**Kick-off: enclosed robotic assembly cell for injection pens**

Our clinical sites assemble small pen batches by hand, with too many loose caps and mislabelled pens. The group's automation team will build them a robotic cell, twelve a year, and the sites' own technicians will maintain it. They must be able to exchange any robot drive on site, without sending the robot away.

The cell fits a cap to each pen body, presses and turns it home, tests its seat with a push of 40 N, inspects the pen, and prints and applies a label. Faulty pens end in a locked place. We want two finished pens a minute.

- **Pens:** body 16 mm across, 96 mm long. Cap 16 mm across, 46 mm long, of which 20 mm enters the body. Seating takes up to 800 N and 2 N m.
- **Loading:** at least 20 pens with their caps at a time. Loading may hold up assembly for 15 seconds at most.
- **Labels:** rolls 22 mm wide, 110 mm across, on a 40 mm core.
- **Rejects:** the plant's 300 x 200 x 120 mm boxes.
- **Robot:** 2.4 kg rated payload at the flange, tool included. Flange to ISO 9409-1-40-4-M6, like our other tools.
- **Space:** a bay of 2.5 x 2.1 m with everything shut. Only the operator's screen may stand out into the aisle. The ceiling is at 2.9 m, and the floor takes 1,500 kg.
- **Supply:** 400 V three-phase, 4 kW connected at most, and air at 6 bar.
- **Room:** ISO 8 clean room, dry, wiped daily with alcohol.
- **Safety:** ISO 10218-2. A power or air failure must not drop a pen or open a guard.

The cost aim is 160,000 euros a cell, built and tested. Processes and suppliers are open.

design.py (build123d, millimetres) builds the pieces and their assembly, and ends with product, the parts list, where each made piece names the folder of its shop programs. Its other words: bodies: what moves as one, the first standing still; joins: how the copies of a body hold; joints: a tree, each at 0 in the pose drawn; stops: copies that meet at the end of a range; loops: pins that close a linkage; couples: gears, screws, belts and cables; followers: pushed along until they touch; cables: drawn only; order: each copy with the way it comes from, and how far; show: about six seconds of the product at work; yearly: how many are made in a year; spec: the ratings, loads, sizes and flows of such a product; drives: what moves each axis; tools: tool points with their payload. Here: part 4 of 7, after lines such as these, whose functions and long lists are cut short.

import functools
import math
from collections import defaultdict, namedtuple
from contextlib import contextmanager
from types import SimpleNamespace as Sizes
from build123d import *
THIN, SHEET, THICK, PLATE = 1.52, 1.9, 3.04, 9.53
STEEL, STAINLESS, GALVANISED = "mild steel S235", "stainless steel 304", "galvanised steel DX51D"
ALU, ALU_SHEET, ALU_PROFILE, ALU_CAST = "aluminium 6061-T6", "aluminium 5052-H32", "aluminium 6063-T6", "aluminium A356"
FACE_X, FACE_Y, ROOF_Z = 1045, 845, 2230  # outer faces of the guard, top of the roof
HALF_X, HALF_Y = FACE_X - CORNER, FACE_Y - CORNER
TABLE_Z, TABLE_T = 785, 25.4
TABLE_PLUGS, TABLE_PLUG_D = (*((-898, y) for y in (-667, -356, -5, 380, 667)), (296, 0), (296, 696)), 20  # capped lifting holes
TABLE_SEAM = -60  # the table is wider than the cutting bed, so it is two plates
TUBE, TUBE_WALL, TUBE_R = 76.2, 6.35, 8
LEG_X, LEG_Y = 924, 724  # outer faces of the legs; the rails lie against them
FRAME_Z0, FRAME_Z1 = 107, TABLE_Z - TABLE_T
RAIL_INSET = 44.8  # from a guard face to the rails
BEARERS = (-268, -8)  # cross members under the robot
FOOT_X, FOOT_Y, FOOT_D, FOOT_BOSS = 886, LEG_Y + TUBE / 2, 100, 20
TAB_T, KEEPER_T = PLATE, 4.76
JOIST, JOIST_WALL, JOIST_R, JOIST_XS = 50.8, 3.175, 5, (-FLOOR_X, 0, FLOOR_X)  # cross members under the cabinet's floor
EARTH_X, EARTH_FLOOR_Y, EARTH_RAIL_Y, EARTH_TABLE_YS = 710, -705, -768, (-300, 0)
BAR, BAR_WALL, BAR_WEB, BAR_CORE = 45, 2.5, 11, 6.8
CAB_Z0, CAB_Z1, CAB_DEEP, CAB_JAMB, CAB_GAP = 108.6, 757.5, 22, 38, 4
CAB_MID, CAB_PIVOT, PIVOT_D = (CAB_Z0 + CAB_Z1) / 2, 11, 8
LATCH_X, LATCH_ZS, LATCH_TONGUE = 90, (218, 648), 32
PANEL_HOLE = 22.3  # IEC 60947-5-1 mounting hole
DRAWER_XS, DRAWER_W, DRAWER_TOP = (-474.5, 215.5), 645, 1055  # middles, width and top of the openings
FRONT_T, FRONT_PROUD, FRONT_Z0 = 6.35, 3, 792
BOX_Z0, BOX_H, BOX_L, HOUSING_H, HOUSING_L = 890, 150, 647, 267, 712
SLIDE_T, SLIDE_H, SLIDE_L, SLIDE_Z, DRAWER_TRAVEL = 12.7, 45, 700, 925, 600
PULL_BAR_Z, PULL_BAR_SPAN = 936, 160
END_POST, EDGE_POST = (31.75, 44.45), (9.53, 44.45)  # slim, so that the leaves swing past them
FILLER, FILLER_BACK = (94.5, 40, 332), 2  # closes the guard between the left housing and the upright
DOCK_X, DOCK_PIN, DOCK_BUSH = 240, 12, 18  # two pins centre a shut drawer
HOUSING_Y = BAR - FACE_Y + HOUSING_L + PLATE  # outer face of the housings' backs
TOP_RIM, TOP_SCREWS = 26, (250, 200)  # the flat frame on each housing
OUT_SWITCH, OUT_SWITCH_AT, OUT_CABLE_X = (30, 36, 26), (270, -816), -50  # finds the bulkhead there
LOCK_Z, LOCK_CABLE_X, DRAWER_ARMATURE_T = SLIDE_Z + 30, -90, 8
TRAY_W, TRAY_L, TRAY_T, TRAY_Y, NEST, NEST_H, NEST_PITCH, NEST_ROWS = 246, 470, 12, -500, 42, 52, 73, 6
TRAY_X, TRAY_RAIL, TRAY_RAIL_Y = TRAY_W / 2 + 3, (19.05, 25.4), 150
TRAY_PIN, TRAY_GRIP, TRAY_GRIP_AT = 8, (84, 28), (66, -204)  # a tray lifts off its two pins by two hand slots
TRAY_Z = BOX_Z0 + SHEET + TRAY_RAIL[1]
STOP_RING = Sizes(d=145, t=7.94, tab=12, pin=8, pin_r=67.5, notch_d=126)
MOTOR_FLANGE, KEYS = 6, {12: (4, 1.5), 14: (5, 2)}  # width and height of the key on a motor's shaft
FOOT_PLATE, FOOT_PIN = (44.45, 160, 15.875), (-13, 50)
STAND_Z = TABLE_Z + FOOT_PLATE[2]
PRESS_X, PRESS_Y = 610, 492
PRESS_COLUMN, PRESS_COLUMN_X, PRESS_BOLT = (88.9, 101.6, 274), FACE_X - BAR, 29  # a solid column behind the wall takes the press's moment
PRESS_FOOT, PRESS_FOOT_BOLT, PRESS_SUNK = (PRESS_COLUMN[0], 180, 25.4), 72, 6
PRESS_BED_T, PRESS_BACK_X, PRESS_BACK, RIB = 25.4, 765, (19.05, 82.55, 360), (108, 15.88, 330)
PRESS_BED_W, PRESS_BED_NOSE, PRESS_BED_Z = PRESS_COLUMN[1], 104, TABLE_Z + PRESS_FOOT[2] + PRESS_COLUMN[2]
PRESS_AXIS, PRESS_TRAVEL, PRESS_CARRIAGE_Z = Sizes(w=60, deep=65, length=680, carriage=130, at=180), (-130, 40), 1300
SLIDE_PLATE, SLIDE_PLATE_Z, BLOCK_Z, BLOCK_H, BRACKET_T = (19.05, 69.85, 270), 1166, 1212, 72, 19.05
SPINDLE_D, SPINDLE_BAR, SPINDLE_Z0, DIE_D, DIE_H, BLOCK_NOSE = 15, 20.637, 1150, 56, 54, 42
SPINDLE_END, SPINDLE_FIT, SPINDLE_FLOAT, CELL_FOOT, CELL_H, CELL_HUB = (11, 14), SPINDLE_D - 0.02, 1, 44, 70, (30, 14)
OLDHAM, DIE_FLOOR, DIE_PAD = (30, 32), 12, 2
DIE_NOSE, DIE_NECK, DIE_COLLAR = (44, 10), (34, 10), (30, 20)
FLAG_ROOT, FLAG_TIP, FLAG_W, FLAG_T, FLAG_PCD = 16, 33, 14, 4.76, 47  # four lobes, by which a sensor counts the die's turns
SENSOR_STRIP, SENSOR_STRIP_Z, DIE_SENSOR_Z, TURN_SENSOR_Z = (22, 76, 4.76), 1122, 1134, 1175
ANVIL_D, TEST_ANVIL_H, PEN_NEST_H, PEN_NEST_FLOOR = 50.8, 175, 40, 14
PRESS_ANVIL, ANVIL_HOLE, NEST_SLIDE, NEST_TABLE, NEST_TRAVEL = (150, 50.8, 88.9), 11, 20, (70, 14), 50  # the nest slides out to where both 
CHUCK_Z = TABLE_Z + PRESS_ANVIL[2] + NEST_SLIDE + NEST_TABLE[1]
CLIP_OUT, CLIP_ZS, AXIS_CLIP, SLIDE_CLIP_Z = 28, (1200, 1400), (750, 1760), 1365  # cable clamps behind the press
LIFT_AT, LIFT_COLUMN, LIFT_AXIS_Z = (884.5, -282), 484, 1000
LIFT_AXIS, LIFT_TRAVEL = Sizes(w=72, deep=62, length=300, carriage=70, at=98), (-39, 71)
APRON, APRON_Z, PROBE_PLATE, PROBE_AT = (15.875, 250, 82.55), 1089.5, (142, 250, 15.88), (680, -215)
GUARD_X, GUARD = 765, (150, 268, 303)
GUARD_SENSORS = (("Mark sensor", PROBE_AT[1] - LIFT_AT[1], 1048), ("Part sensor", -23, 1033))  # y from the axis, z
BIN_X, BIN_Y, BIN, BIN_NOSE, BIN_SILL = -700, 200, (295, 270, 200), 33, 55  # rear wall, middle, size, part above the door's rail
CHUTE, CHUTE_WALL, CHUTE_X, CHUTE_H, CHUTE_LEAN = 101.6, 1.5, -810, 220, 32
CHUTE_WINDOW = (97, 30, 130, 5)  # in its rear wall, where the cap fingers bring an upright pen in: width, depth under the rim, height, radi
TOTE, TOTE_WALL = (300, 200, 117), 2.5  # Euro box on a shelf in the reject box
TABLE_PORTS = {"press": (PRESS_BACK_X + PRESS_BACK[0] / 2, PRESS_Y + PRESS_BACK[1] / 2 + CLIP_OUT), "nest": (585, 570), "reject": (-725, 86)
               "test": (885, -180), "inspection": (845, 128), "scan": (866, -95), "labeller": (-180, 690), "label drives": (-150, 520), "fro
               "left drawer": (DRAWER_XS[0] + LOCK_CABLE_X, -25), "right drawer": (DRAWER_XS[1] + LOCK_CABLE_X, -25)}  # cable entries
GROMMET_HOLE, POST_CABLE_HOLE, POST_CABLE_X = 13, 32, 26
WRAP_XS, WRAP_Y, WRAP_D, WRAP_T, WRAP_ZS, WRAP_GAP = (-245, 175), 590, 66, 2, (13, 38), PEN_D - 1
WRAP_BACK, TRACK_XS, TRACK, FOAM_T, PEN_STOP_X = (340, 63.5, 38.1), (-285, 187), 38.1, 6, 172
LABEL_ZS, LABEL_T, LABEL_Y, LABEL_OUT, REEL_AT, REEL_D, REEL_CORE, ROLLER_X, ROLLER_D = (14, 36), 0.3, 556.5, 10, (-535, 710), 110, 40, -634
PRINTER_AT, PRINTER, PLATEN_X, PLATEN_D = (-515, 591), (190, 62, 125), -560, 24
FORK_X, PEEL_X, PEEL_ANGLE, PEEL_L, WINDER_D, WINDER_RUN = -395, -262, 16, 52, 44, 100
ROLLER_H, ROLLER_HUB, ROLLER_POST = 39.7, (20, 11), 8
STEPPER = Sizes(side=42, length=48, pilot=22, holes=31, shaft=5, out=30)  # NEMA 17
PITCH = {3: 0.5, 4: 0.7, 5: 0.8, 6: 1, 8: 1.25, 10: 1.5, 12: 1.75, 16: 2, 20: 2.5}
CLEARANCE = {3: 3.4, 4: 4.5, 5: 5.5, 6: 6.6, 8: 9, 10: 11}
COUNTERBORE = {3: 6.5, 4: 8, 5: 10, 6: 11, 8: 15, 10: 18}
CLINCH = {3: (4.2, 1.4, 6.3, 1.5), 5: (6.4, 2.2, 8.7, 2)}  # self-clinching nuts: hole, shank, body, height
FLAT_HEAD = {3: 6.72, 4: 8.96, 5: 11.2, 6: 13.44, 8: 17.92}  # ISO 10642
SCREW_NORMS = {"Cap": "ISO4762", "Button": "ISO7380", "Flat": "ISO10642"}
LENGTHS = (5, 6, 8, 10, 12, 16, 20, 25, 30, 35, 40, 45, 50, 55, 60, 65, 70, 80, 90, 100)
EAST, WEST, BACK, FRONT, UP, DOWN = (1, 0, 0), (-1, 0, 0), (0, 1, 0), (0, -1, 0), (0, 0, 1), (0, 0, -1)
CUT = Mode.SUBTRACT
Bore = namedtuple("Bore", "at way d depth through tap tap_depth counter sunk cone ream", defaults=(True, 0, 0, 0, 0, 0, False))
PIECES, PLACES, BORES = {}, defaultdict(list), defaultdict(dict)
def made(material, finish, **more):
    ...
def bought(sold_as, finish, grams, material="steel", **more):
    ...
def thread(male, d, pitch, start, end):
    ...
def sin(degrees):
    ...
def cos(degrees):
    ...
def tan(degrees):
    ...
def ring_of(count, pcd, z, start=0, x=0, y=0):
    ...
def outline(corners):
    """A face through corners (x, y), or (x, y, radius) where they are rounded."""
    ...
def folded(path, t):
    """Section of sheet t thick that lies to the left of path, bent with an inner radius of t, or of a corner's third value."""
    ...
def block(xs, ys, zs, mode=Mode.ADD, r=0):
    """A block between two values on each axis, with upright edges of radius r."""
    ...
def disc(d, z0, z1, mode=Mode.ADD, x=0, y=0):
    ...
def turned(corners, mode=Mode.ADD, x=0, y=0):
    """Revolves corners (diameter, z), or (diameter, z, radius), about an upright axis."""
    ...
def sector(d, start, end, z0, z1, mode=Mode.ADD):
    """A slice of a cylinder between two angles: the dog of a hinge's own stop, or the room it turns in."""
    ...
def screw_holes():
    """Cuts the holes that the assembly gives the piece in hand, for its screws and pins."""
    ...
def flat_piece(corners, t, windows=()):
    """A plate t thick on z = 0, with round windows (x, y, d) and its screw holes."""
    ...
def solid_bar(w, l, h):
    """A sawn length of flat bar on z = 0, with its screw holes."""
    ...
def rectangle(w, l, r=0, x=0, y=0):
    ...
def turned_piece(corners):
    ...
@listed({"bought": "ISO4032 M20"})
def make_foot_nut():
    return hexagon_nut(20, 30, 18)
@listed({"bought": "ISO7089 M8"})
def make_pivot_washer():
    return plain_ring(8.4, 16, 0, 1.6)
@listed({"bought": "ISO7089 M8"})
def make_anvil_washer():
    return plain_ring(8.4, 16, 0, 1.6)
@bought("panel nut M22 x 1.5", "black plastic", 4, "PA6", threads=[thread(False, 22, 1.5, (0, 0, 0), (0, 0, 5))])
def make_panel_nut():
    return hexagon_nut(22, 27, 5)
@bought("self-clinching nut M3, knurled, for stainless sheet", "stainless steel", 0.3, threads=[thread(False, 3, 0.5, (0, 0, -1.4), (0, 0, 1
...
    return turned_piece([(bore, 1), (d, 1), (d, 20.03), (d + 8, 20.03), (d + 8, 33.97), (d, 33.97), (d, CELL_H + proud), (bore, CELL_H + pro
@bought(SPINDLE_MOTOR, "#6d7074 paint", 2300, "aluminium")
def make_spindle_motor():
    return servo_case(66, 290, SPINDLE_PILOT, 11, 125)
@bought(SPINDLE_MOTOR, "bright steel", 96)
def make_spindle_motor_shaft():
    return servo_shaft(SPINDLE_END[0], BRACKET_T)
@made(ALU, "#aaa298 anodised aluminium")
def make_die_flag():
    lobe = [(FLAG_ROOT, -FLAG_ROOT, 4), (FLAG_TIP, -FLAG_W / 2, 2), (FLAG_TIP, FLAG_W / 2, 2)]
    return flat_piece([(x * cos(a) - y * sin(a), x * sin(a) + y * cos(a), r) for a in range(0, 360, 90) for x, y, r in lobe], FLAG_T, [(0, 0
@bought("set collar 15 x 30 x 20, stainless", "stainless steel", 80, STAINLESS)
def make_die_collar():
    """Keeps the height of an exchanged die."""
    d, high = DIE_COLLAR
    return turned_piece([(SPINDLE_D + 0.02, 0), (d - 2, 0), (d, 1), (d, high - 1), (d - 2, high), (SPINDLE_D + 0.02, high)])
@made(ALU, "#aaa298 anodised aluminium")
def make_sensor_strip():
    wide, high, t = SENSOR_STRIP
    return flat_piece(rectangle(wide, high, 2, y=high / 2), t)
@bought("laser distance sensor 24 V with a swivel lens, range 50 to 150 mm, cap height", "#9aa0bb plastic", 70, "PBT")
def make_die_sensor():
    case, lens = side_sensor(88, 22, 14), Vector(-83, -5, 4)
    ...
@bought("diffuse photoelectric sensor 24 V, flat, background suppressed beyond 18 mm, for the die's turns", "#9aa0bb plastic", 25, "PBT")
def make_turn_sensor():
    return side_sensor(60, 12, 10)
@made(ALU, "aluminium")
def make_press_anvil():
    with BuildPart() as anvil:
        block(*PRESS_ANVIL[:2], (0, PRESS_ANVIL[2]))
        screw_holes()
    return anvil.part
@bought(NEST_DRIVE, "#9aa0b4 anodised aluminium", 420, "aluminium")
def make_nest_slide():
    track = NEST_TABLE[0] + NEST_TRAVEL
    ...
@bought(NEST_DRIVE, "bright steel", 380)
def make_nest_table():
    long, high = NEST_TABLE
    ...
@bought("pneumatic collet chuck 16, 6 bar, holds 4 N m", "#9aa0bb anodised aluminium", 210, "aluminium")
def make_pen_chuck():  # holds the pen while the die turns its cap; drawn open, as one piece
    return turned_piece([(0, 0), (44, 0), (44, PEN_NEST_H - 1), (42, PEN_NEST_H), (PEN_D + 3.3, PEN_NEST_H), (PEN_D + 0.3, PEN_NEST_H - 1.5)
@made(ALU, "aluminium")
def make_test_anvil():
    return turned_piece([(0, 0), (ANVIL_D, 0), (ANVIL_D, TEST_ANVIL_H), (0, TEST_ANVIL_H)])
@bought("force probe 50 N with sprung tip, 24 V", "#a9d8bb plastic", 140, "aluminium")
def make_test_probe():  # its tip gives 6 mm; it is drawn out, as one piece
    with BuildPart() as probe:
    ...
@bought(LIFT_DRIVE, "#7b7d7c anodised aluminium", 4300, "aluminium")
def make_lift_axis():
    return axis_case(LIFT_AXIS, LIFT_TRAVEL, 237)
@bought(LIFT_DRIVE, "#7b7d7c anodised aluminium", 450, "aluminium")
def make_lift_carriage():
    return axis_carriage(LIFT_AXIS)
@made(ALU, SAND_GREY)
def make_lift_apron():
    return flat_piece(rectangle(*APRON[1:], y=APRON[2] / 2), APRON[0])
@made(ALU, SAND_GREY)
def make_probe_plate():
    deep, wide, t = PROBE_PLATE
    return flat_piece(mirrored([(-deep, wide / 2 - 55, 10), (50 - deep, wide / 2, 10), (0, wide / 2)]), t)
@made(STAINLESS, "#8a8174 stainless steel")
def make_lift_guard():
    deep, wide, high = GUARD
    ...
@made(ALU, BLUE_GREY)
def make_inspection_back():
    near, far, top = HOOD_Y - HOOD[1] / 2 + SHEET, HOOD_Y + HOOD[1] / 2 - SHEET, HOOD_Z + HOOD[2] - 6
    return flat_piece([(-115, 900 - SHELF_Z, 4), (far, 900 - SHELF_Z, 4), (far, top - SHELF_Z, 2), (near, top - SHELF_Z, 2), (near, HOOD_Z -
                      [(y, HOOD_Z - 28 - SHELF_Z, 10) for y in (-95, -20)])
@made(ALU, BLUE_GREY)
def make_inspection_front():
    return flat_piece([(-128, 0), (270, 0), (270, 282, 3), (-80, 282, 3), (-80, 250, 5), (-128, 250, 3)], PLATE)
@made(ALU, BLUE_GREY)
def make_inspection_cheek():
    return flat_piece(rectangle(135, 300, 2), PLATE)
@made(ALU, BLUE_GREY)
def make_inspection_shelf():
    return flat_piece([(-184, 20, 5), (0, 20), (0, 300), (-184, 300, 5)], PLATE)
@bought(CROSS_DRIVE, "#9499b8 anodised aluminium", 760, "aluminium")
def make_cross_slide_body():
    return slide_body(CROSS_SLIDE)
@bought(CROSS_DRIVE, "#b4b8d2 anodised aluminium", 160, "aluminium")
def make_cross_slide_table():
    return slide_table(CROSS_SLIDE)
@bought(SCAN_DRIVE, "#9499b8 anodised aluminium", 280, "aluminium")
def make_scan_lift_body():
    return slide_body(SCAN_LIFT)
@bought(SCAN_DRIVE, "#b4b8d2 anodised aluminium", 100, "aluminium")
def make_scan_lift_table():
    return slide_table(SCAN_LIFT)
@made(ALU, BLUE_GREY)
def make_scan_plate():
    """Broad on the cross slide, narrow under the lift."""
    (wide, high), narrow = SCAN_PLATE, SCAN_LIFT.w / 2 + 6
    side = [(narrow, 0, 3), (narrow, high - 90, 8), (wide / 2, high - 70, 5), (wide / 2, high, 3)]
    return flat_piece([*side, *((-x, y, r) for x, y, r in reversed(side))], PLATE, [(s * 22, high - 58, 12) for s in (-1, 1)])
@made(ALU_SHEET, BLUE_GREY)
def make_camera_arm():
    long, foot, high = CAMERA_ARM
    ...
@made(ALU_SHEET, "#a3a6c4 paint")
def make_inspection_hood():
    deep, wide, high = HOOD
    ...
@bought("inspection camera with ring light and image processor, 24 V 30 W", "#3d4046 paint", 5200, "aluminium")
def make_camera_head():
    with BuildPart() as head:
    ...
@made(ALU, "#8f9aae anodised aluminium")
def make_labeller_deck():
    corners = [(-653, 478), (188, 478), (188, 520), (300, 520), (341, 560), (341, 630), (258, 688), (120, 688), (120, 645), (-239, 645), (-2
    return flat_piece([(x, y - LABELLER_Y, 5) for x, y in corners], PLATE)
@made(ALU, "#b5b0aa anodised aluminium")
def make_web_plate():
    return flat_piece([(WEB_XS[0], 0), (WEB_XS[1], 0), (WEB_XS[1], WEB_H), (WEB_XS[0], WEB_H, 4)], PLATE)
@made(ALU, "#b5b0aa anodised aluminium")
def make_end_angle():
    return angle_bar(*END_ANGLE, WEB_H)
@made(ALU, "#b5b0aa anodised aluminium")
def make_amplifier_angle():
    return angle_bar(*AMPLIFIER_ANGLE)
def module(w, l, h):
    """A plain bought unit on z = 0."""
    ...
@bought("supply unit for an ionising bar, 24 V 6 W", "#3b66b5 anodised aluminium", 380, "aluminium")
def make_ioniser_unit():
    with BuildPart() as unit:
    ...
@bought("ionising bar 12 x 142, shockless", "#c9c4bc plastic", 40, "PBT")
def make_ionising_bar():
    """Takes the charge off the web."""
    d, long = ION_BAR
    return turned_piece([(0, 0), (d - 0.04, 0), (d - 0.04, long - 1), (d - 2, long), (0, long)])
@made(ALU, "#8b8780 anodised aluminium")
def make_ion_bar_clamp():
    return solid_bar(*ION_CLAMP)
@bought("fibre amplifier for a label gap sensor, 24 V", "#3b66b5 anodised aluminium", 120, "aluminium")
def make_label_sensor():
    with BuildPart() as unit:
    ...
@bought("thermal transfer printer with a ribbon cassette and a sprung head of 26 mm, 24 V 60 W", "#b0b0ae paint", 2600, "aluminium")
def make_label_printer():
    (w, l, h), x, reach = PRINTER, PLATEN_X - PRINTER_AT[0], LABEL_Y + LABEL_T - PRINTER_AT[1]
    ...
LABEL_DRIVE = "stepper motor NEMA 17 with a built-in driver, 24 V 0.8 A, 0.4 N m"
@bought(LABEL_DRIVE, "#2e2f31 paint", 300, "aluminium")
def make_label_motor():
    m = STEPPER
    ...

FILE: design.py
@bought(LABEL_DRIVE, "bright steel", 75)
def make_label_motor_shaft():
    m = STEPPER
    with BuildPart() as shaft:
        turned([(0, -33.97), (22, -33.97), (22, -10.03), (m.shaft, -10.03), (m.shaft, m.out - 0.4), (m.shaft - 0.8, m.out), (0, m.out)])
        block(m.shaft, (0.5 - m.shaft / 2, -m.shaft), (PLATE, m.out), CUT)  # flat for the set screw
    return shaft.part


@bought("shoulder screw ISO 7379 8 x 40, M6, stainless", "stainless steel", 22, STAINLESS, threads=[thread(True, 6, 1, (0, 0, 0), (0, 0, -9.5))])
def make_roller_post():
    with BuildPart() as post:
        turned([(0, -9.5), (5, -9.5), (6, -9), (6, 0), (ROLLER_POST - 0.02, 0), (ROLLER_POST - 0.02, 40), (13, 40), (13, 45.5), (0, 45.5)])
        with BuildSketch(Plane.XY.offset(45.5)):
            RegularPolygon(2, 6, major_radius=False)
        extrude(amount=-3.3, mode=CUT)
    return post.part


def roller(d, flange, z0=0, top=WRAP_ZS[0]):
    """An upright roller on a hub, with a flange that carries the edge of belt or web at the height top."""
    hub, low = min(d, ROLLER_HUB[0]), ROLLER_HUB[1]
    return turned_piece([(0, z0), (hub - 1, z0), (hub, z0 + 0.5), (hub, low), (flange, low), (flange, top), (d, top), (d, ROLLER_H - 0.8), (d - 1.6, ROLLER_H), (0, ROLLER_H)])


@made(ALU, "aluminium")
def make_wrap_roller():
    return roller(WRAP_D, WRAP_D + 3, 0.5)


@made("acetal (POM)", "white plastic")
def make_wrap_idler():
    return roller(WRAP_D, WRAP_D + 3)


@made("acetal (POM)", "white plastic")
def make_web_roller():
    return roller(ROLLER_D, ROLLER_D + 6, top=LABEL_ZS[0] - 0.3)


@made("acetal (POM)", "#c9d2e4 plastic")
def make_label_reel():
    """Its hub drags on the deck, which keeps the web taut."""
    return roller(REEL_CORE - 0.5, REEL_D + 4, top=LABEL_ZS[0])


@made(ALU, "aluminium")
def make_liner_winder():
    return roller(WINDER_D, WINDER_D + 6, 0.5, LABEL_ZS[0])


@bought("platen roller 24 x 26, silicone on an aluminium hub, bore 5", "black rubber", 35, "aluminium")
def make_platen():
    hub, low = ROLLER_HUB
    return turned_piece([(0, 0.5), (hub, 0.5), (hub, low + 1), (PLATEN_D, low + 1), (PLATEN_D, low + 27), (0, low + 27)])


@bought("fibre fork for label gaps, slot 3", "#3b66b5 anodised aluminium", 30, "aluminium")
def make_gap_fork():
    with BuildPart() as fork:
        block(14, 26, (0, LABEL_ZS[1] + 8), r=2)
        block(14, 3, (LABEL_ZS[0] - 1, LABEL_ZS[1] + 8), CUT)
        screw_holes()
    return fork.part


def label_path():
    """The liner's back, from the reel to the winder; a third value is the radius of what it runs round."""
    left, rear, r = ROLLER_X - ROLLER_D / 2 - LABEL_T, REEL_AT[1] - REEL_D / 2, ROLLER_D / 2
    return [(REEL_AT[0], rear + LABEL_T / 2), (left, rear + LABEL_T / 2, r), (left, LABEL_Y, r), (PEEL_X, LABEL_Y, 1), (PEEL_X - WINDER_RUN * cos(PEEL_ANGLE), LABEL_Y - WINDER_RUN * sin(PEEL_ANGLE))]


def winder_at():
    (x, y), r = label_path()[-1], WINDER_D / 2 + LABEL_T
    return x + r * sin(PEEL_ANGLE), y - r * cos(PEEL_ANGLE)


@bought("peel edge 40, stainless", "stainless steel", 110, STAINLESS)
def make_peel_edge():
    return flat_piece([(PEEL_X - PEEL_L, LABEL_Y, 1), (PEEL_X, LABEL_Y, 1), (PEEL_X - PEEL_L, LABEL_Y - PEEL_L * tan(PEEL_ANGLE), 1)], ROLLER_H)


@bought("roll of pen labels 22 wide, wound labels out on their liner", "white plastic", 160, "PET", prop=True)
def make_label_web():
    """The roll, the web with a label that has begun to leave it at the peel edge, and the first turns on the winder."""
    (low, high), tip = LABEL_ZS, PEEL_X - 1 / tan(PEEL_ANGLE / 2)
    with BuildPart() as web:
        for (x, y), core, d in ((REEL_AT, REEL_CORE, REEL_D), (winder_at(), WINDER_D, WINDER_D + 3 * LABEL_T)):
            turned([(core, low), (d, low), (d, high), (core, high)], x=x, y=y)
        extrude(Pos(0, 0, low) * folded(label_path(), LABEL_T), high - low, dir=UP)
        block((tip - 2, tip + LABEL_OUT), (LABEL_Y + LABEL_T / 3, LABEL_Y + LABEL_T), LABEL_ZS)
    return web.part


@bought("end stop for upright pens with a proximity sensor, 24 V", "#2e2f31 plastic", 30, "PBT")
def make_pen_stop():
    return module(24, WRAP_GAP - 1, 60)


@bought("elastic flat belt 25 x 2, endless, 1000 long before it is stretched on, with a silicone face", "#e4dcc4 plastic", 60, "rubber", flexible=True)
def make_wrap_belt():
    with BuildPart() as belt:
        with BuildSketch(Plane.XY.offset(WRAP_ZS[0])):
            SlotCenterToCenter(WRAP_XS[1] - WRAP_XS[0], WRAP_D + 2 * WRAP_T)
            SlotCenterToCenter(WRAP_XS[1] - WRAP_XS[0], WRAP_D, mode=CUT)
        extrude(amount=WRAP_ZS[1] - WRAP_ZS[0])
    return belt.part


@made("acetal (POM)", "#e4dcc4 plastic")
def make_belt_backing():
    return solid_bar(*WRAP_BACK)


@made(ALU, "#2e2f31 anodised aluminium")
def make_pen_track():
    return solid_bar(TRACK_XS[1] - TRACK_XS[0], TRACK, TRACK)


@bought("self-adhesive foam tape 25 x 6, silicone, from the roll", "black rubber", 20, "foam")
def make_track_foam():
    return flat_piece(rectangle(TRACK_XS[1] - TRACK_XS[0], FOAM_T), WRAP_ZS[1] - WRAP_ZS[0])


# ======== Reject box. Its origin is under the rear wall; the box runs toward -x.


@made(STAINLESS, "#bcbfdc paint")
def make_reject_box():
    deep, wide, high = BIN
    path = [(wide / 2 + 24, SHEET), (wide / 2, SHEET), (wide / 2, high), (-wide / 2, high), (-wide / 2, SHEET), (-wide / 2 - 24, SHEET)]
    with BuildPart() as box:
        extrude(Plane.YZ * folded(path, SHEET), deep + BIN_NOSE, dir=WEST)
        block((-deep - BIN_NOSE, -deep), wide + 60, (0, BIN_SILL), CUT)
        block((CHUTE_X - BIN_X - 52, CHUTE_X - BIN_X + 52), CHUTE - 14, (high - SHEET, high), CUT, r=3)
        screw_holes()
    return box.part


@made(STAINLESS, "#bcbfdc paint")
def make_reject_wall():
    return flat_piece(rectangle(BIN[1], BIN[2] - 1, 4), SHEET)


@made(STAINLESS, "#bcbfdc paint")
def make_reject_flap():
    return flat_piece(rectangle(BIN[1], BIN[2] - BIN_SILL - 2, 3), SHEET)


@made(STAINLESS, "#bcbfdc paint")
def make_reject_shelf():
    return flat_piece(rectangle(BIN[0] + BIN_NOSE - 2, BIN[1] - 2 * SHEET, 1), SHEET)


@bought("Euro box 300 x 200 x 120, red", "#b5301f plastic", 480, "PP")
def make_reject_bin():
    long, wide, high = TOTE
    with BuildPart() as tote:
        block(long - 16, wide - 16, (0, high), r=8)
        block(long, wide, (high - 14, high), r=10)
        block(long - 16 - 2 * TOTE_WALL, wide - 16 - 2 * TOTE_WALL, (TOTE_WALL, high), CUT, r=5.5)
    return tote.part


def chute_window():
    """Its corners (across, along the tube); top and bottom are level."""
    wide, under, high, r = CHUTE_WINDOW
    return [(x, (CHUTE_H - deep) / cos(CHUTE_LEAN) + x * tan(CHUTE_LEAN), r) for x, deep in ((-wide / 2, under), (wide / 2, under), (wide / 2, under + high), (-wide / 2, under + high))]


@made(STAINLESS, "#e3d9d2 stainless steel")
def make_reject_chute():
    length, rise = CHUTE_H / cos(CHUTE_LEAN), CHUTE / 2 * tan(CHUTE_LEAN)
    with BuildPart() as chute:
        extrude(Plane.XZ * outline([(-CHUTE / 2, -rise), (CHUTE / 2, rise), (CHUTE / 2, length + rise), (-CHUTE / 2, length - rise)]), CHUTE / 2, both=True)
        block(CHUTE - 2 * CHUTE_WALL, CHUTE - 2 * CHUTE_WALL, (-rise, length + rise), CUT)
        extrude(Plane.XZ * outline(chute_window()), CHUTE, dir=BACK, mode=CUT)
        screw_holes()
    return chute.part


FLAP_HINGE = "weld-on corner hinge 40, stainless, with a stop at 90 degrees"


@bought(FLAP_HINGE, "stainless steel", 14, STAINLESS)
def make_flap_hinge_pin():
    with BuildPart() as leaf:
        block((2, 4), (-26, -1), (-20, 0))
        disc(8, -20, 0)
        sector(6.6, 0, 180, -3, 0, CUT)
        disc(3.5, -3, 14)
        disc(5.5, 11, 14)
    return leaf.part


@bought(FLAP_HINGE, "stainless steel", 12, STAINLESS)
def make_flap_hinge_leaf():
    with BuildPart() as leaf:
        block((1, 24), (-4.1, -2), (0.3, 20))
        disc(8, 0, 20)
        sector(6.4, 0, 90, -2.8, 0)
        disc(3.56, -3, 14, CUT)
        disc(5.6, 10.9, 14.1, CUT)
    return leaf.part


@bought("guard lock 20 x 20 x 80, permanent magnet of 200 N that 24 V releases, with two safety outputs", "#2a2a2c plastic", 110, "PA6")
def make_flap_catch():
    return module(20, 20, 80)


@bought("diffuse photoelectric sensor 24 V on a plate, reject passed", "#cfc6c0 plastic", 50, "PBT")
def make_chute_sensor():
    return module(24, 72, 9)


@bought("sensor junction box 24 V", "#e6e6ee plastic", 30, "PBT")
def make_reject_junction():
    return module(36, 30, 14)


@bought("wing knob 40, M5", "#c4c6c8 plastic", 25, "PA6")
def make_flap_knob():
    with BuildPart() as knob:
        disc(26, 0, 14)
        block(42, 10, (14, 30), r=3)
        screw_holes()
    return knob.part


# ======== Assembly: where each copy goes, on which body, and in which order

BODIES, JOINS, JOINTS, STOPS, LOOPS, FOLLOWERS, COUPLES, DRIVES, ORDER = {"frame": []}, [], [], [], [], [], [], [], []
_now = Sizes(place=Location(), body="frame", steps=ORDER)


def at(origin, z=UP, x=None):
    return Plane(origin, x_dir=x or (BACK if abs(Vector(z).X) > 0.9 else EAST), z_dir=z).location


def moved(place, point):
    return (place * Pos(*Vector(point))).position


def spot(point):
    """A point of the sub-assembly in hand, in the cell's coordinates."""
    return [round(v, 3) for v in moved(_now.place, point)]


def heading(way):
    return [round(v, 6) for v in (moved(_now.place, way) - _now.place.position).normalized()]


def by_way_of(*moves):
    """A way in of several straight moves, listed from the copy's place outward."""
    return {"path": [[round(v, 3) for v in moved(_now.place, move) - _now.place.position] for move in moves]}


@contextmanager
def within(place=Location(), body=None):
    before = _now.place, _now.body
    _now.place, _now.body = _now.place * place, body or _now.body
    yield
    _now.place, _now.body = before


@contextmanager
def group(name, way=UP, travel=100, **how):
    """What is put inside is built aside first, and comes in as one."""
    outer, _now.steps = _now.steps, []
    yield
    outer += [{"group": name, "steps": _now.steps}, {"put": ["@" + name], **(how or {"from": heading(way), "travel": travel})}]
    _now.steps = outer


def put(piece, place=Location(), way=UP, travel=60, body=None, also=False, **how):
    """Places a copy, which comes from way; also: in one step with the copy before."""
    PLACES[piece].append(_now.place * place)
    copy = f"{piece}-{len(PLACES[piece])}"
    BODIES.setdefault(body or _now.body, []).append(copy)
    if also:
        _now.steps[-1]["put"].append(copy)
    else:
        _now.steps.append({"put": [copy], **(how or {"from": heading(way), "travel": travel})})
    return copy


def join(kind, first, *others):
    JOINS.extend([first, other, kind] for other in others)


def bore(copy, point, way, d, depth, **more):
    """Gives the copy's piece a hole that starts at point and runs along way."""
    piece, number = copy.rsplit("-", 1)
    home = PLACES[piece][int(number) - 1].inverse() * _now.place
    start = tuple(round(v, 3) + 0.0 for v in moved(home, point))
    along = tuple(round(v, 5) + 0.0 for v in moved(home, way) - home.position)
    BORES[piece][tuple(round(v, 1) for v in start + along)] = Bore(start, along, d, round(depth, 2), **more)

def tap(copy, point, way, d, reach, wall=None):
    """A thread for a shank that goes reach deep: right through a wall, or else blind."""
    core, deep = round(d - PITCH[d] + 0.01, 1), math.ceil(2 * (reach + 1.5 * PITCH[d])) / 2
    if wall:
        bore(copy, point, way, core, wall, tap=d, tap_depth=wall)
    elif "bought" in PIECES[copy.rsplit("-", 1)[0]]:
        bore(copy, point, way, d, reach + 0.8, tap=d, tap_depth=reach + 0.8)
    else:
        bore(copy, point, way, core, deep + 2 * PITCH[d], through=False, tap=d, tap_depth=deep)


def screws(d, points, way, through, into, head="Cap", sunk=0, wall=None, skip=0, bite=None, out=None):
    """Screws M d from the side way, at points on the first piece. through: (copy, thickness) pairs, None for one that has its hole. into takes the thread, after skip of groove or air.
    out: the further moves that lead out of a recess. Returns the last screw."""
    inward, stack = -Vector(way), sum(t for _, t in through)
    length = next(l for l in LENGTHS if l >= stack - sunk + skip + (bite or min(1.5 * d, wall or 99)) - 0.01)
    piece = f"{head} screw M{d}x{length}"
    PIECES[piece] = {"bought": f"{SCREW_NORMS[head]} M{d}x{length}", "finish": "stainless steel"}
    for k, point in enumerate(map(Vector, points)):
        how = by_way_of(Vector(way) * (length + sunk + 2), *out) if out else {}
        screw = put(piece, at(point + inward * sunk, way), way, length + sunk + 2, also=k > 0, **how)
        for n, (copy, t) in enumerate(through):
            if copy:
                bore(copy, point, inward, CLEARANCE[d], t, counter=COUNTERBORE[d] * (sunk > 0 and n == 0), sunk=sunk * (n == 0), cone=FLAT_HEAD[d] if head == "Flat" and n == 0 else 0)
            point += inward * t
        if into:
            tap(into, point, inward, d, length - stack + sunk, wall)
    return screw


def set_screw(d, length, tip, way, into, wall):
    """Its tip bears on a shaft at tip; it comes from way, through the wall of into."""
    piece = f"Set screw M{d}x{length}"
    PIECES[piece] = {"bought": f"ISO4026 M{d}x{length}", "finish": "stainless steel"}
    put(piece, at(Vector(tip) + Vector(way) * length, way), way, wall + 2)
    tap(into, Vector(tip) + Vector(way) * wall, -Vector(way), d, 0, wall + 1)


def dowel(d, length, place, way, into):
    """Pressed into its seat, coming from way."""
    piece = f"Dowel {d}x{length}"
    PIECES[piece] = {"bought": f"ISO2338 {d}x{length}", "finish": "bright steel"}
    if d == STOP_RING.pin:  # the size that stops the shoulder is bought hardened
        PIECES[piece].update(bought=f"dowel pin {d} x {length}, shank p6, hardened to 60 HRC and ground", material="bearing steel", grams=8)
    pin = put(piece, place, way, length + 2)
    join("press", pin, into)
    return pin


def clinch_nuts(d, points, way, sheet, t):
    """Pressed into a sheet t thick from the side way; points lie on that face."""
    for k, point in enumerate(points):
        join("press", put(f"{'Small' if d == 3 else 'Large'} clinch nut", at(point, way), way, 6, also=k > 0), sheet)
        bore(sheet, point, -Vector(way), CLINCH[d][0], t)


def cable_way(copy, point, way, t, **how):
    """A hole with its grommet, which comes from the side way."""
    join("press", put("Small grommet", at(point, way), way, 10, **how), copy)
    bore(copy, point, -Vector(way), GROMMET_HOLE, t)


def earth_stud(copy, point, way, wall=None):
    put("Earth stud", at(point, way), way, 12)
    tap(copy, point, -Vector(way), 6, 8, wall)


def locating_pins(d, points, into, way=UP, wall=None, pilot=None):
    """Dowels that stand out of a face by their diameter; the second of a pair, or one beside a round pilot at that point, is a diamond pin, which only clocks.
    Returns what reams their seats in the piece that is set on them."""
    length, way = 2 * round(1.25 * d), Vector(way)
    for k, point in enumerate(points):
        if k or pilot:
            piece = f"Diamond pin {d}x{length}"
            PIECES[piece] = {"bought": f"diamond dowel pin {d} x {length}, shank p6, hardened and ground", "finish": "bright steel", "material": "steel", "grams": round(0.005 * d * d * length, 1)}
            join("press", put(piece, at(Vector(point) + way * d, -way, tuple(Vector(point) - Vector(pilot or points[0]))), way, length + 2), into)
        else:
            dowel(d, length, at(Vector(point) + way * d, -way), way, into)
        bore(into, point, -way, d, wall or length - d + 1, through=bool(wall), ream=True)

    def seat(copy, wall=None):
        for point in points:
            bore(copy, point, way, d + 0.02, wall or d + 2, through=bool(wall), ream=True)
    return seat


def joint(name, kind, on, moves, origin, axis, span=None, stops=None, **more):
    """stops: the two copies that meet at both ends of the span, or a pair for each end."""
    JOINTS.append({"name": name, "type": kind, "on": on, "moves": moves, "at": spot(origin), "axis": heading(axis), **({"range": list(span)} if span else {}), **more})
    if stops:
        STOPS.extend({"joint": name, "at": end, "between": list(pair)} for end, pair in zip(span, stops if isinstance(stops[0], tuple) else (stops, stops)))


def drive(name, by, rated, peak, speed, **more):
    DRIVES.append({"joint": name, "by": list(by), "rated": rated, "peak": peak, "speed": speed, **more})


def end_bolt(point, way, through, into):
    """The central bolt that draws a profile's end onto another profile."""
    screws(8, [point], way, [(through, BAR)], into, "Flat")


# A side's x runs to the right as seen from outside, its y into the cell.
SIDES = {"front": (Pos(0, -FACE_Y), HALF_X), "right": (Pos(FACE_X, 0) * Rot(0, 0, 90), HALF_Y), "rear": (Pos(0, FACE_Y) * Rot(0, 0, 180), HALF_X), "left": (Pos(-FACE_X, 0) * Rot(0, 0, -90), HALF_Y)}
CORNERS = {(1, 1): 0, (-1, 1): 90, (-1, -1): 180, (1, -1): 270}
fitted = defaultdict(dict)  # copies that later steps fasten to, by side


def size_of(half):
    return "Long" if half == HALF_X else "Short"


def pivot_x(half):
    return half - CAB_JAMB - CAB_GAP - CAB_PIVOT


def weld_frame():
    """MIG welded in a jig, top rails down on a flat bed. The holes for table and door pivots are drilled and tapped afterwards, and washers under the doors take up what is left."""
    legs = {(sx, sy): put("Frame leg", Pos(sx * (LEG_X - TUBE / 2), sy * (LEG_Y - TUBE / 2), FRAME_Z0), also=k > 0) for k, (sx, sy) in enumerate(CORNERS)}
    pairs = {"front": ((-1, -1), (1, -1)), "right": ((1, -1), (1, 1)), "rear": ((1, 1), (-1, 1)), "left": ((-1, 1), (-1, -1))}
    for name, (place, half) in SIDES.items():
        with within(place):
            for level, z in (("bottom", FRAME_Z0 + TUBE / 2), ("top", FRAME_Z1 - TUBE / 2)):
                rail = fitted[name][level] = put(f"{size_of(half)} {level} rail", at((half - HALF_X + LEG_X, RAIL_INSET + TUBE / 2, z), WEST), FRONT)
                join("weld", rail, *(legs[corner] for corner in pairs[name]))
    for x in BEARERS:
        fitted["bearers"][x] = put("Robot bearer", at((x, -LEG_Y, FRAME_Z1 - TUBE / 2), BACK), UP, 90)
        join("weld", fitted["bearers"][x], fitted["front"]["top"], fitted["rear"]["top"])
    for x in JOIST_XS:
        fitted["joists"][x] = put("Floor joist", at((x, -LEG_Y, FRAME_Z0 + TUBE - JOIST / 2), BACK), DOWN, 90)
        join("weld", fitted["joists"][x], fitted["front"]["bottom"], fitted["rear"]["bottom"])
    for name, (place, half) in SIDES.items():
        side = fitted[name]
        with within(place):
            for s in (-1, 1):
                side["tab", s] = put("Pivot tab", Pos(s * pivot_x(half), 0, FRAME_Z0 - TAB_T), DOWN, 20)
                join("weld", side["tab", s], side["bottom"])
            for latch, level, z in (("lower", "bottom", FRAME_Z0 + TUBE), ("upper", "top", FRAME_Z1 - TUBE)):
                side[latch] = put("Latch keeper", at((LATCH_X, RAIL_INSET, z), FRONT), FRONT)
                join("weld", side[latch], side[level])
    for sx, sy in CORNERS:
        rail = fitted["front" if sy < 0 else "rear"]["bottom"]
        with within(Pos(sx * FOOT_X, sy * FOOT_Y)):
            boss = put("Foot boss", Pos(0, 0, FRAME_Z0 - FOOT_BOSS), DOWN, 20)
            join("weld", boss, rail)
            tap(boss, (0, 0, FRAME_Z0 - FOOT_BOSS), UP, 20, 0, FOOT_BOSS)
            bore(rail, (0, 0, FRAME_Z0), UP, 22, TUBE_WALL)


def fit_feet():
    for k, (sx, sy) in enumerate(CORNERS):
        with within(Pos(sx * FOOT_X, sy * FOOT_Y)), group(f"foot {k + 1}", DOWN, 70):
            put("Levelling foot")
            put("Foot nut", Pos(0, 0, FRAME_Z0 - FOOT_BOSS - 18), UP, 80)


def table_under(point):
    return "Table front-1" if spot(point)[1] < TABLE_SEAM else "Table rear-1"


def port_seat(port, seat):
    """One of the four places for a cable in a grommet of the table."""
    return ring_of(4, 11, 0, 45, *TABLE_PORTS[port])[seat][:2]


def lay_table():
    for piece in ("Table front", "Table rear"):
        put(piece, Pos(0, 0, FRAME_Z1))
    rail_x, rail_y = LEG_X + TUBE / 2, LEG_Y + TUBE / 2
    rows = [(fitted["front"]["top"], [(x, -rail_y) for x in (-650, 0, 650)]), (fitted["rear"]["top"], [(x, rail_y) for x in (-650, 0, 650)])]
    rows += [(fitted[name]["top"], [(x, y)]) for name, x in (("left", -rail_x), ("right", rail_x)) for y in (-500, 500)]
    rows += [(bearer, [(x, y)]) for x, bearer in fitted["bearers"].items() for y in (-130, 380)]
    for rail, points in rows:
        screws(6, [(x, y, TABLE_Z) for x, y in points], UP, [(table_under((*points[0], 0)), TABLE_T)], rail, head="Flat", wall=TUBE_WALL)
    for piece, d, points in (("Table grommet", 24, TABLE_PORTS.values()), ("Table plug", TABLE_PLUG_D, TABLE_PLUGS)):
        for k, (x, y) in enumerate(points):
            join("press", put(piece, Pos(x, y, TABLE_Z), UP, 25, also=k > 0), table_under((x, y, 0)))
            bore(table_under((x, y, 0)), (x, y, TABLE_Z), DOWN, d, TABLE_T)
    for y in EARTH_TABLE_YS:
        earth_stud(table_under((0, y, 0)), (EARTH_X, y, FRAME_Z1), DOWN)


def from_under_table(d, points, into, head="Cap"):
    screws(d, [(x, y, FRAME_Z1) for x, y in points], DOWN, [(table_under((*points[0], 0)), TABLE_T)], into, head)


def onto_table(d, points, copy, t, **more):
    for x, y in points:
        screws(d, [(x, y, TABLE_Z + t)], UP, [(copy, t)], table_under((x, y, 0)), **more)


def stand(piece, x, y):
    """A column on its foot plate, doweled and screwed to the table."""
    with within(Pos(x, y)):
        pinned = locating_pins(6, [(s * FOOT_PIN[0], s * FOOT_PIN[1], TABLE_Z) for s in (-1, 1)], table_under((0, 0, 0)))
        with group(f"{piece.lower()} {len(PLACES[piece]) + 1}"):
            foot, column = put("Column foot", Pos(0, 0, TABLE_Z)), put(piece, Pos(0, 0, STAND_Z))
            pinned(foot, FOOT_PLATE[2])
            screws(8, [(0, s * BAR / 2, TABLE_Z) for s in (-1, 1)], DOWN, [(foot, FOOT_PLATE[2])], column, sunk=9)
        onto_table(8, [(0, s * (FOOT_PLATE[1] / 2 - 15)) for s in (-1, 1)], foot, FOOT_PLATE[2])
    return column


def fit_nest(x, y, z, into, wall=None):
    nest = put("Pen nest", Pos(x, y, z), UP, 20)
    screws(5, [(x, y, z + PEN_NEST_FLOOR)], UP, [(nest, PEN_NEST_FLOOR)], into, sunk=6, wall=wall, out=[(0, 0, 30)])


def fit_housing(name):
    """Two sides with their slides, and a back with the lock and the docking pins."""
    face, sides, runners = BAR - FACE_Y, {}, {}
    middle, inside = face + HOUSING_L / 2, face + HOUSING_L
    with group(f"{name} housing", FRONT, HOUSING_L + 70):
        for s in (-1, 1):
            with group(f"{name} side {s + 2}", (s, 0, 0)):
                sides[s] = put("Housing side", at((s * DRAWER_W / 2, middle, TABLE_Z), (s, 0, 0), (0, s, 0)))
                place = at((s * DRAWER_W / 2, face + 2, SLIDE_Z), (-s, 0, 0))
                channel, runners[s] = put("Slide channel", place, (-s, 0, 0)), put("Slide runner", place, body=name, also=True)
                screws(4, [(s * (DRAWER_W / 2 + PLATE), middle + y, SLIDE_Z) for y in (-290, 0, 290)], (s, 0, 0), [(sides[s], PLATE)], channel, sunk=4.2, bite=4)
        back = put("Housing back", at((0, HOUSING_Y, TABLE_Z), FRONT), BACK)
        for s in (-1, 1):
            screws(5, [(s * (DRAWER_W + PLATE) / 2, HOUSING_Y, TABLE_Z + z) for z in (40, 190)], BACK, [(back, PLATE)], sides[s])
            put("Docking pin", at((s * DOCK_X, inside, LOCK_Z), FRONT), FRONT, 15)
            tap(back, (s * DOCK_X, inside, LOCK_Z), BACK, 8, 0, PLATE)
        lock = put("Drawer lock", at((0, inside, LOCK_Z), FRONT), FRONT)
        screws(5, [(s * 45, HOUSING_Y, LOCK_Z) for s in (-1, 1)], BACK, [(back, PLATE)], lock)
        cable_way(back, (LOCK_CABLE_X, HOUSING_Y, LOCK_Z), BACK, PLATE)
        cable_way(back, (OUT_CABLE_X, HOUSING_Y, TABLE_Z + 16), BACK, PLATE)
    for s in (-1, 1):
        from_under_table(5, [(s * (DRAWER_W + PLATE) / 2, middle + y) for y in (-190, 190)], sides[s])
    return Sizes(sides=sides, back=back, runners=runners, channel=channel)


def fit_drawer(name, housing):
    face, front_y = BAR - FACE_Y, -FACE_Y - FRONT_PROUD
    rear = front_y + FRONT_T + BOX_L
    with within(body=name):
        with group(name, FRONT, BOX_L + 10):
            box = put("Drawer box", Pos(0, rear - BOX_L / 2, BOX_Z0))
            front = put("Drawer front", at((0, front_y + FRONT_T, (FRONT_Z0 + DRAWER_TOP - 5) / 2), FRONT), FRONT)
            handle = put("Drawer handle", at((0, front_y, PULL_BAR_Z), FRONT, UP), FRONT)
            screws(5, [(s * PULL_BAR_SPAN / 2, front_y + FRONT_T + SHEET, PULL_BAR_Z) for s in (-1, 1)], BACK, [(box, SHEET), (front, FRONT_T)], handle, head="Button")
            armature = put("Drawer armature", at((0, rear, LOCK_Z), BACK), BACK, 20)
            screws(5, [(0, rear - SHEET, LOCK_Z)], FRONT, [(box, SHEET)], armature, head="Button", bite=6)
            for s in (-1, 1):  # the bushes are tightened on their pins, with the drawer shut
                put("Docking bush", at((s * DOCK_X, rear, LOCK_Z), BACK), BACK, 25)
                put("Panel nut", at((s * DOCK_X, rear - SHEET, LOCK_Z), FRONT), FRONT, 25)
                bore(box, (s * DOCK_X, rear, LOCK_Z), FRONT, PANEL_HOLE, SHEET)
            bulkhead = put("Drawer bulkhead", at((0, rear + THICK, LOCK_Z), FRONT), BACK, 20)
            screws(5, [(s * DOCK_X / 2, rear - SHEET, BOX_Z0 + z) for s in (-1, 1) for z in (25, BOX_H - 25)], FRONT, [(box, SHEET)], bulkhead, head="Button", wall=THICK, bite=6)
            rails = {y: put("Tray rail", Pos(0, y, BOX_Z0 + SHEET), UP, 160) for y in (TRAY_Y - TRAY_RAIL_Y, TRAY_Y + TRAY_RAIL_Y)}
            for y, rail in rails.items():
                screws(5, [(s * (TRAY_X + 30), y, BOX_Z0) for s in (-1, 1)], DOWN, [(box, SHEET)], rail, head="Button")
                for s in (-1, 1):
                    join("press", put("Tray pin", Pos(s * TRAY_X, y, TRAY_Z), UP, 140), rail)
                    bore(rail, (s * TRAY_X, y, TRAY_Z), DOWN, 6, 12, through=False, ream=True)
        for s in (-1, 1):
            screws(4, [(s * (DRAWER_W / 2 - SLIDE_T - SHEET), face + y, SLIDE_Z) for y in (45, 575)], (-s, 0, 0), [(box, SHEET)], housing.runners[s], head="Button")
        for s in (-1, 1):
            tray = put("Tray", Pos(s * TRAY_X, TRAY_Y, TRAY_Z), **by_way_of((0, 0, 20), (0, 30, 0), (0, 0, 116), (0, -700, 0)))
            join("rests", tray, *rails.values())
            for y in rails:
                bore(tray, (s * TRAY_X, y, TRAY_Z + TRAY_T), DOWN, TRAY_PIN, TRAY_T, ream=True)
    joint(name, "slide", "frame", name, (DRAWER_W / 2, face, SLIDE_Z), FRONT, (0, DRAWER_TRAVEL), (housing.runners[1], housing.channel))


def finish_housing(housing, outward):
    """Its flat top frame, and the switch that finds the drawer right out."""
    face, top, (along, across) = BAR - FACE_Y, TABLE_Z + HOUSING_H + THICK, TOP_SCREWS
    frame = put("Housing top", Pos(0, face, top - THICK), **by_way_of((0, 0, 1), (0, -HOUSING_L - 80, 0)))
    for s, side in housing.sides.items():
        screws(4, [(s * (DRAWER_W + PLATE) / 2, face + HOUSING_L / 2 + y, top) for y in (-along, along)], UP, [(frame, THICK)], side, head="Button", bite=4.9)
    screws(4, [(x, HOUSING_Y - PLATE / 2, top) for x in (-across, across)], UP, [(frame, THICK)], housing.back, head="Button", bite=4.9)
    x, y = outward * OUT_SWITCH_AT[0], OUT_SWITCH_AT[1]
    switch = put("Drawer switch", Pos(x, y, TABLE_Z), **by_way_of((0, -4, 0), (outward * 90, 0, 0)))
    from_under_table(5, [(x + s * 8, y) for s in (-1, 1)], switch, "Flat")


def fit_drawers():
    y, housings = BAR / 2 - FACE_Y, []
    for x, name, outward in zip(DRAWER_XS, ("left drawer", "right drawer"), (-1, 1)):
        with within(Pos(x, 0)):
            housings.append(fit_housing(name))
            fit_drawer(name, housings[-1])
            finish_housing(housings[-1], outward)
    left, right = DRAWER_XS[0] - DRAWER_W / 2, DRAWER_XS[1] + DRAWER_W / 2
    posts = {x: put(piece, Pos(x, y, TABLE_Z), FRONT) for piece, x in (("Drawer end post", left - END_POST[0] / 2), ("Drawer post", sum(DRAWER_XS) / 2))}
    lintel = put("Drawer lintel", at((left - END_POST[0], y, DRAWER_TOP + BAR / 2), EAST, UP), FRONT)
    for x, post in posts.items():
        from_under_table(8, [(x, y)], post, "Flat")
        end_bolt((x, y, DRAWER_TOP + BAR), UP, lintel, post)
    post = put("Drawer edge post", Pos(right + EDGE_POST[0] / 2, y, TABLE_Z), FRONT)
    from_under_table(5, [(right + EDGE_POST[0] / 2, y + s * 12) for s in (-1, 1)], post, "Flat")
    screws(8, [(right + EDGE_POST[0], y, DRAWER_TOP + BAR / 2)], EAST, [(post, EDGE_POST[0])], lintel, "Flat")
    y += BAR / 2 + FILLER_BACK
    filler = put("Guard filler", Pos(left - PLATE, y, TABLE_Z + 1), WEST)
    screws(5, [(left - PLATE - SHEET, y + 24, TABLE_Z + z) for z in (60, 230)], WEST, [(filler, SHEET)], housings[0].sides[-1], head="Button", wall=PLATE)


def cable_clamp(point, into):
    """On a face that looks toward +y, for upright cables."""
    clamp = put("Cable clamp", at(point, BACK), BACK, 20)
    screws(4, [Vector(point) + (0, 5, z) for z in (-22, 22)], BACK, [(clamp, 5)], into)


def fit_press_nest():
    """The anvil floats on its two screws, and is tightened while a mandrel stands in chuck and die."""
    x, top = -NEST_TRAVEL / 2, TABLE_Z + PRESS_ANVIL[2]
    anvil = put("Press anvil", Pos(x, 0, TABLE_Z), WEST)
    for u in (x - 40, x + 40):
        put("Anvil washer", Pos(u, 0, FRAME_Z1 - 1.6), DOWN, 10)
        bore(table_under((u, 0, 0)), (u, 0, TABLE_Z), DOWN, ANVIL_HOLE, TABLE_T)
        screws(8, [(u, 0, FRAME_Z1 - 1.6)], DOWN, [(None, 1.6 + TABLE_T)], anvil)
    slide, table = put("Nest slide", Pos(x, 0, top)), put("Nest table", Pos(0, 0, top), body="nest", also=True)
    screws(4, [(x + sx * (PRESS_ANVIL[0] / 2 - 7.5), sy * 16, top + NEST_SLIDE) for sx, sy in CORNERS], UP, [(slide, NEST_SLIDE)], anvil, sunk=4.3)
    with within(body="nest"):
        chuck = put("Pen chuck", Pos(0, 0, CHUCK_Z), UP, 20)
        screws(4, ring_of(2, 32, CHUCK_Z + PEN_NEST_H, 0), UP, [(chuck, PEN_NEST_H)], table, sunk=24)
    joint("nest", "slide", "frame", "nest", (0, 0, top + NEST_SLIDE), WEST, (0, NEST_TRAVEL), (table, slide))
    drive("nest", (slide, table), 100, 120, 250)


def fit_press_base():
    t = PRESS_FOOT[2]
    with within(Pos(PRESS_COLUMN_X, PRESS_Y)):
        pinned = locating_pins(6, [(0, s * PRESS_FOOT_BOLT, TABLE_Z) for s in (-1, 1)], "Table rear-1")
        with group("press column"):
            foot, column = put("Press foot", Pos(0, 0, TABLE_Z)), put("Press column", Pos(0, 0, TABLE_Z + t))
            pinned(foot, t)
            screws(10, [(sx * PRESS_BOLT, sy * PRESS_BOLT, TABLE_Z) for sx, sy in CORNERS], DOWN, [(foot, t)], column, sunk=11, bite=20)
        onto_table(10, [(sx * PRESS_BOLT, sy * PRESS_FOOT_BOLT) for sx, sy in CORNERS], foot, t, sunk=PRESS_SUNK, wall=TABLE_T)
    fitted["press"]["column"] = column
    with within(Pos(PRESS_X, PRESS_Y)):
        fit_press_nest()


def fit_die_sensors(plate):
    """On a strip that hangs from the slide plate's front edge."""
    (wide, high, t), x, y = SENSOR_STRIP, SLIDE_X + SLIDE_PLATE[0] / 2, -SLIDE_PLATE[1] / 2
    strip = put("Sensor strip", at((x, y, SENSOR_STRIP_Z), FRONT), FRONT, 20)
    screws(4, [(x, y - t, SENSOR_STRIP_Z + high - 9)], FRONT, [(strip, t)], plate)
    for piece, z, deep, through, into in (("Die sensor", DIE_SENSOR_Z, 14, [], strip), ("Turn sensor", TURN_SENSOR_Z, 10, [(strip, t)], plate)):
        sensor = put(piece, at((x, y - t, z), FRONT), FRONT, 20)
        screws(3, [(x + s * 5, y - t - deep, z) for s in (-1, 1)], FRONT, [(sensor, deep), *through], into, sunk=3.3, wall=None if through else t)


def fit_press():
    """Its bed goes in through the wall."""
    bed_z = PRESS_BED_Z
    top, back_x, axis_z = bed_z + PRESS_BED_T, PRESS_BACK_X - PRESS_X, PRESS_CARRIAGE_Z - PRESS_AXIS.at
    with within(Pos(PRESS_X, PRESS_Y)):
        with group("press upright", WEST, 110):
            bed, back = put("Press bed", Pos(0, 0, bed_z)), put("Press back", at((back_x, 0, top), EAST))
            rib = put("Press rib", at((back_x + PRESS_BACK[0], RIB[1] / 2, top), FRONT), EAST)
            screws(8, [(back_x + PRESS_BACK[0] / 2, y, bed_z) for y in (-28, 28)], DOWN, [(bed, PRESS_BED_T)], back, sunk=PRESS_BED_T - 10, bite=16)
            screws(8, [(back_x + PRESS_BACK[0] + RIB[0] - 34, 0, bed_z)], DOWN, [(bed, PRESS_BED_T)], rib, sunk=PRESS_BED_T - 10, bite=16)
            screws(6, [(back_x, 0, top + z) for z in (60, 230)], WEST, [(back, PRESS_BACK[0])], rib, sunk=7, bite=15)
            case, carriage = put("Press axis", Pos(back_x, 0, axis_z), WEST), put("Press carriage", Pos(back_x, 0, axis_z), body="press slide", also=True)
            screws(6, [(back_x + PRESS_BACK[0], y, top + z) for y in (-21, 21) for z in (45, 335)], EAST, [(back, PRESS_BACK[0])], case)
            for z in CLIP_ZS:
                cable_clamp((back_x + PRESS_BACK[0] / 2, PRESS_BACK[1] / 2, z), back)
            cable_clamp((AXIS_CLIP[0] - PRESS_X, PRESS_AXIS.w / 2, AXIS_CLIP[1]), case)
    screws(10, [(PRESS_COLUMN_X + sx * PRESS_BOLT, PRESS_Y + sy * PRESS_BOLT, top) for sx, sy in CORNERS], UP, [(bed, PRESS_BED_T)], fitted["press"]["column"], sunk=PRESS_SUNK)
    with within(Pos(PRESS_X, PRESS_Y), "press slide"):
        plate_top = SLIDE_PLATE_Z + SLIDE_PLATE[2]
        plate = put("Slide plate", at((SLIDE_X, 0, SLIDE_PLATE_Z), EAST), WEST)
        screws(5, [(SLIDE_X, y, PRESS_CARRIAGE_Z + z) for y in (-22, 22) for z in (20, 110)], WEST, [(plate, SLIDE_PLATE[0])], carriage, sunk=6, bite=6)
        with group("spindle", WEST, 80):
            bearer = put("Spindle block", Pos(0, 0, BLOCK_Z))
            for z, way in ((BLOCK_Z, DOWN), (BLOCK_Z + BLOCK_H - 9, UP)):
                join("press", put("Spindle bearing outer", Pos(0, 0, z), way, 15), bearer)
                put("Spindle bearing inner", Pos(0, 0, z), body="spindle", also=True)
            foot, cell_z = put("Load cell foot", Pos(0, 0, BLOCK_Z + BLOCK_H)), BLOCK_Z + BLOCK_H + CELL_FOOT
            cell, hub = put("Load cell", Pos(0, 0, cell_z)), put("Load cell shaft", Pos(0, 0, cell_z), body="spindle", also=True)
            screws(4, [(x, 0, cell_z + 13) for x in (-32, 32)], UP, [(cell, 13), (foot, CELL_FOOT)], bearer)
            with within(body="spindle"):
                spindle = put("Press spindle", Pos(0, 0, SPINDLE_Z0), UP, 260)
                pin_z = cell_z + CELL_H + CELL_HUB[1] / 2  # the cross pin leads the press force through the load cell
                dowel(5, CELL_HUB[0], at((-CELL_HUB[0] / 2, 0, pin_z), EAST), WEST, spindle)
                bore(hub, (-CELL_HUB[0] / 2, 0, pin_z), EAST, 5, CELL_HUB[0])
                bore(spindle, (-SPINDLE_BAR / 2, 0, pin_z), EAST, 5, SPINDLE_BAR, ream=True)
                neck = SPINDLE_Z0 - 22 + DIE_H
                collar = put("Die collar", Pos(0, 0, neck), DOWN, 60)
                set_screw(4, 8, (-SPINDLE_FIT / 2, 0, neck + DIE_COLLAR[1] / 2), WEST, collar, (DIE_COLLAR[0] - SPINDLE_D) / 2)
                with group("die", DOWN, 40):
                    die, flag = put("Press die", Pos(0, 0, SPINDLE_Z0 - 22)), put("Die flag", Pos(0, 0, neck - DIE_NECK[1]), UP, 15)
                    screws(3, ring_of(2, FLAG_PCD, neck - DIE_NECK[1] + FLAG_T, 90), UP, [(flag, FLAG_T)], die)
                set_screw(6, 12, (-SPINDLE_FIT / 2, 0, SPINDLE_Z0 + 16), WEST, die, (DIE_D - SPINDLE_D) / 2)
                join("glue", put("Die pad", Pos(0, 0, SPINDLE_Z0 - 22 + DIE_FLOOR), DOWN, 20), die)
        screws(6, [(-BLOCK_NOSE, y, BLOCK_Z + z) for y in (-26, 26) for z in (16, BLOCK_H - 16)], WEST, [(bearer, SLIDE_X + BLOCK_NOSE)], plate, sunk=34)
        fit_die_sensors(plate)
        edge = (SLIDE_X + SLIDE_PLATE[0] / 2, SLIDE_PLATE[1] / 2)
        earth_stud(plate, (*edge, BLOCK_Z + BLOCK_H + 8), BACK)
        cable_clamp((*edge, SLIDE_CLIP_Z), plate)
        bracket = put("Motor bracket", Pos(0, 0, plate_top), UP, 30)
        screws(6, [(SLIDE_X + SLIDE_PLATE[0] / 2, y, plate_top + BRACKET_T) for y in (-22, 22)], UP, [(bracket, BRACKET_T)], plate, sunk=11)
        end, low = SPINDLE_END[0] / 2, SPINDLE_NECK + SPINDLE_FLOAT
        with group("spindle motor"):
            motor, shaft = put("Spindle motor", Pos(0, 0, plate_top + BRACKET_T)), put("Spindle motor shaft", Pos(0, 0, plate_top + BRACKET_T), body="spindle", also=True)
            with within(body="spindle"):
                coupling = put("Spindle coupling", Pos(0, 0, low), DOWN, 20)
                set_screw(4, 8, (1 - end, 0, low + OLDHAM[1] - 6), WEST, coupling, OLDHAM[0] / 2 - end + 1)
        screws(4, ring_of(4, 76, plate_top + BRACKET_T + MOTOR_FLANGE, 45), UP, [(motor, MOTOR_FLANGE)], bracket)
        with within(body="spindle"):
            set_screw(4, 8, (-end, 0, low + 6), WEST, coupling, OLDHAM[0] / 2 - end)
        joint("press", "slide", "frame", "press slide", (back_x - PRESS_AXIS.deep, 0, PRESS_CARRIAGE_Z), UP, PRESS_TRAVEL, (carriage, case))
        joint("spindle", "hinge", "press slide", "spindle", (0, 0, BLOCK_Z), UP)
    drive("press", (case, carriage), 1000, 2000, 150, brake=True)
    drive("spindle", (motor, shaft), 2.8, 8, 3600)


def fit_test_station():
    column = stand("Lift column", *LIFT_AT)
    back_x = LIFT_AT[0] - BAR / 2
    face, top = back_x - LIFT_AXIS.deep - 9, APRON_Z + APRON[2] + PROBE_PLATE[2]
    with within(Pos(0, LIFT_AT[1])):
        case, carriage = put("Lift axis", Pos(back_x, 0, LIFT_AXIS_Z), WEST), put("Lift carriage", Pos(back_x, 0, LIFT_AXIS_Z), body="probe slide", also=True)
        screws(5, [(back_x + BAR, s * BAR / 2, LIFT_AXIS_Z + z) for s in (-1, 1) for z in (30, 255)], EAST, [(column, BAR)], case, sunk=11)
        x, y = PROBE_AT[0], PROBE_AT[1] - LIFT_AT[1]
        anvil = put("Test anvil", Pos(x, y, TABLE_Z))
        from_under_table(8, [(x, y)], anvil, "Flat")
        fit_nest(x, y, TABLE_Z + TEST_ANVIL_H, anvil)
        with group("lift guard", UP, 780):
            guard = put("Lift guard", Pos(GUARD_X, 0, TABLE_Z))
            for piece, v, z in GUARD_SENSORS:
                sensor = put(piece, at((GUARD_X, v, z), WEST), WEST)
                screws(4, [(GUARD_X + SHEET, v + s * 15, z - 15) for s in (-1, 1)], EAST, [(guard, SHEET)], sensor, head="Button")
                bore(guard, (GUARD_X, v, z - 15), EAST, 8, SHEET)  # its cable
        onto_table(5, [(GUARD_X - 16, v) for v in (-115, 115)], guard, SHEET, head="Button")
        with within(body="probe slide"):
            apron = put("Lift apron", at((face - APRON[0], 0, APRON_Z), EAST), WEST)
            screws(5, [(face - APRON[0], u, APRON_Z + z) for u in (-26, 26) for z in (22, 64)], WEST, [(apron, APRON[0])], carriage, sunk=6, bite=6)
            with group("probe"):
                plate, probe = put("Probe plate", Pos(face, 0, top - PROBE_PLATE[2])), put("Test probe", Pos(x, y, top), UP, 65)
                bore(plate, (x, y, top), DOWN, 12, PROBE_PLATE[2])
                screws(3, [(x, y + s * 12, top - PROBE_PLATE[2]) for s in (-1, 1)], DOWN, [(plate, PROBE_PLATE[2])], probe)
            screws(6, [(face - APRON[0] / 2, u, top) for u in (-95, 95)], UP, [(plate, PROBE_PLATE[2])], apron, sunk=7)
        joint("probe", "slide", "frame", "probe slide", (face, 0, APRON_Z), UP, LIFT_TRAVEL, (carriage, case))
    drive("probe", (case, carriage), 500, 1200, 150, brake=True)
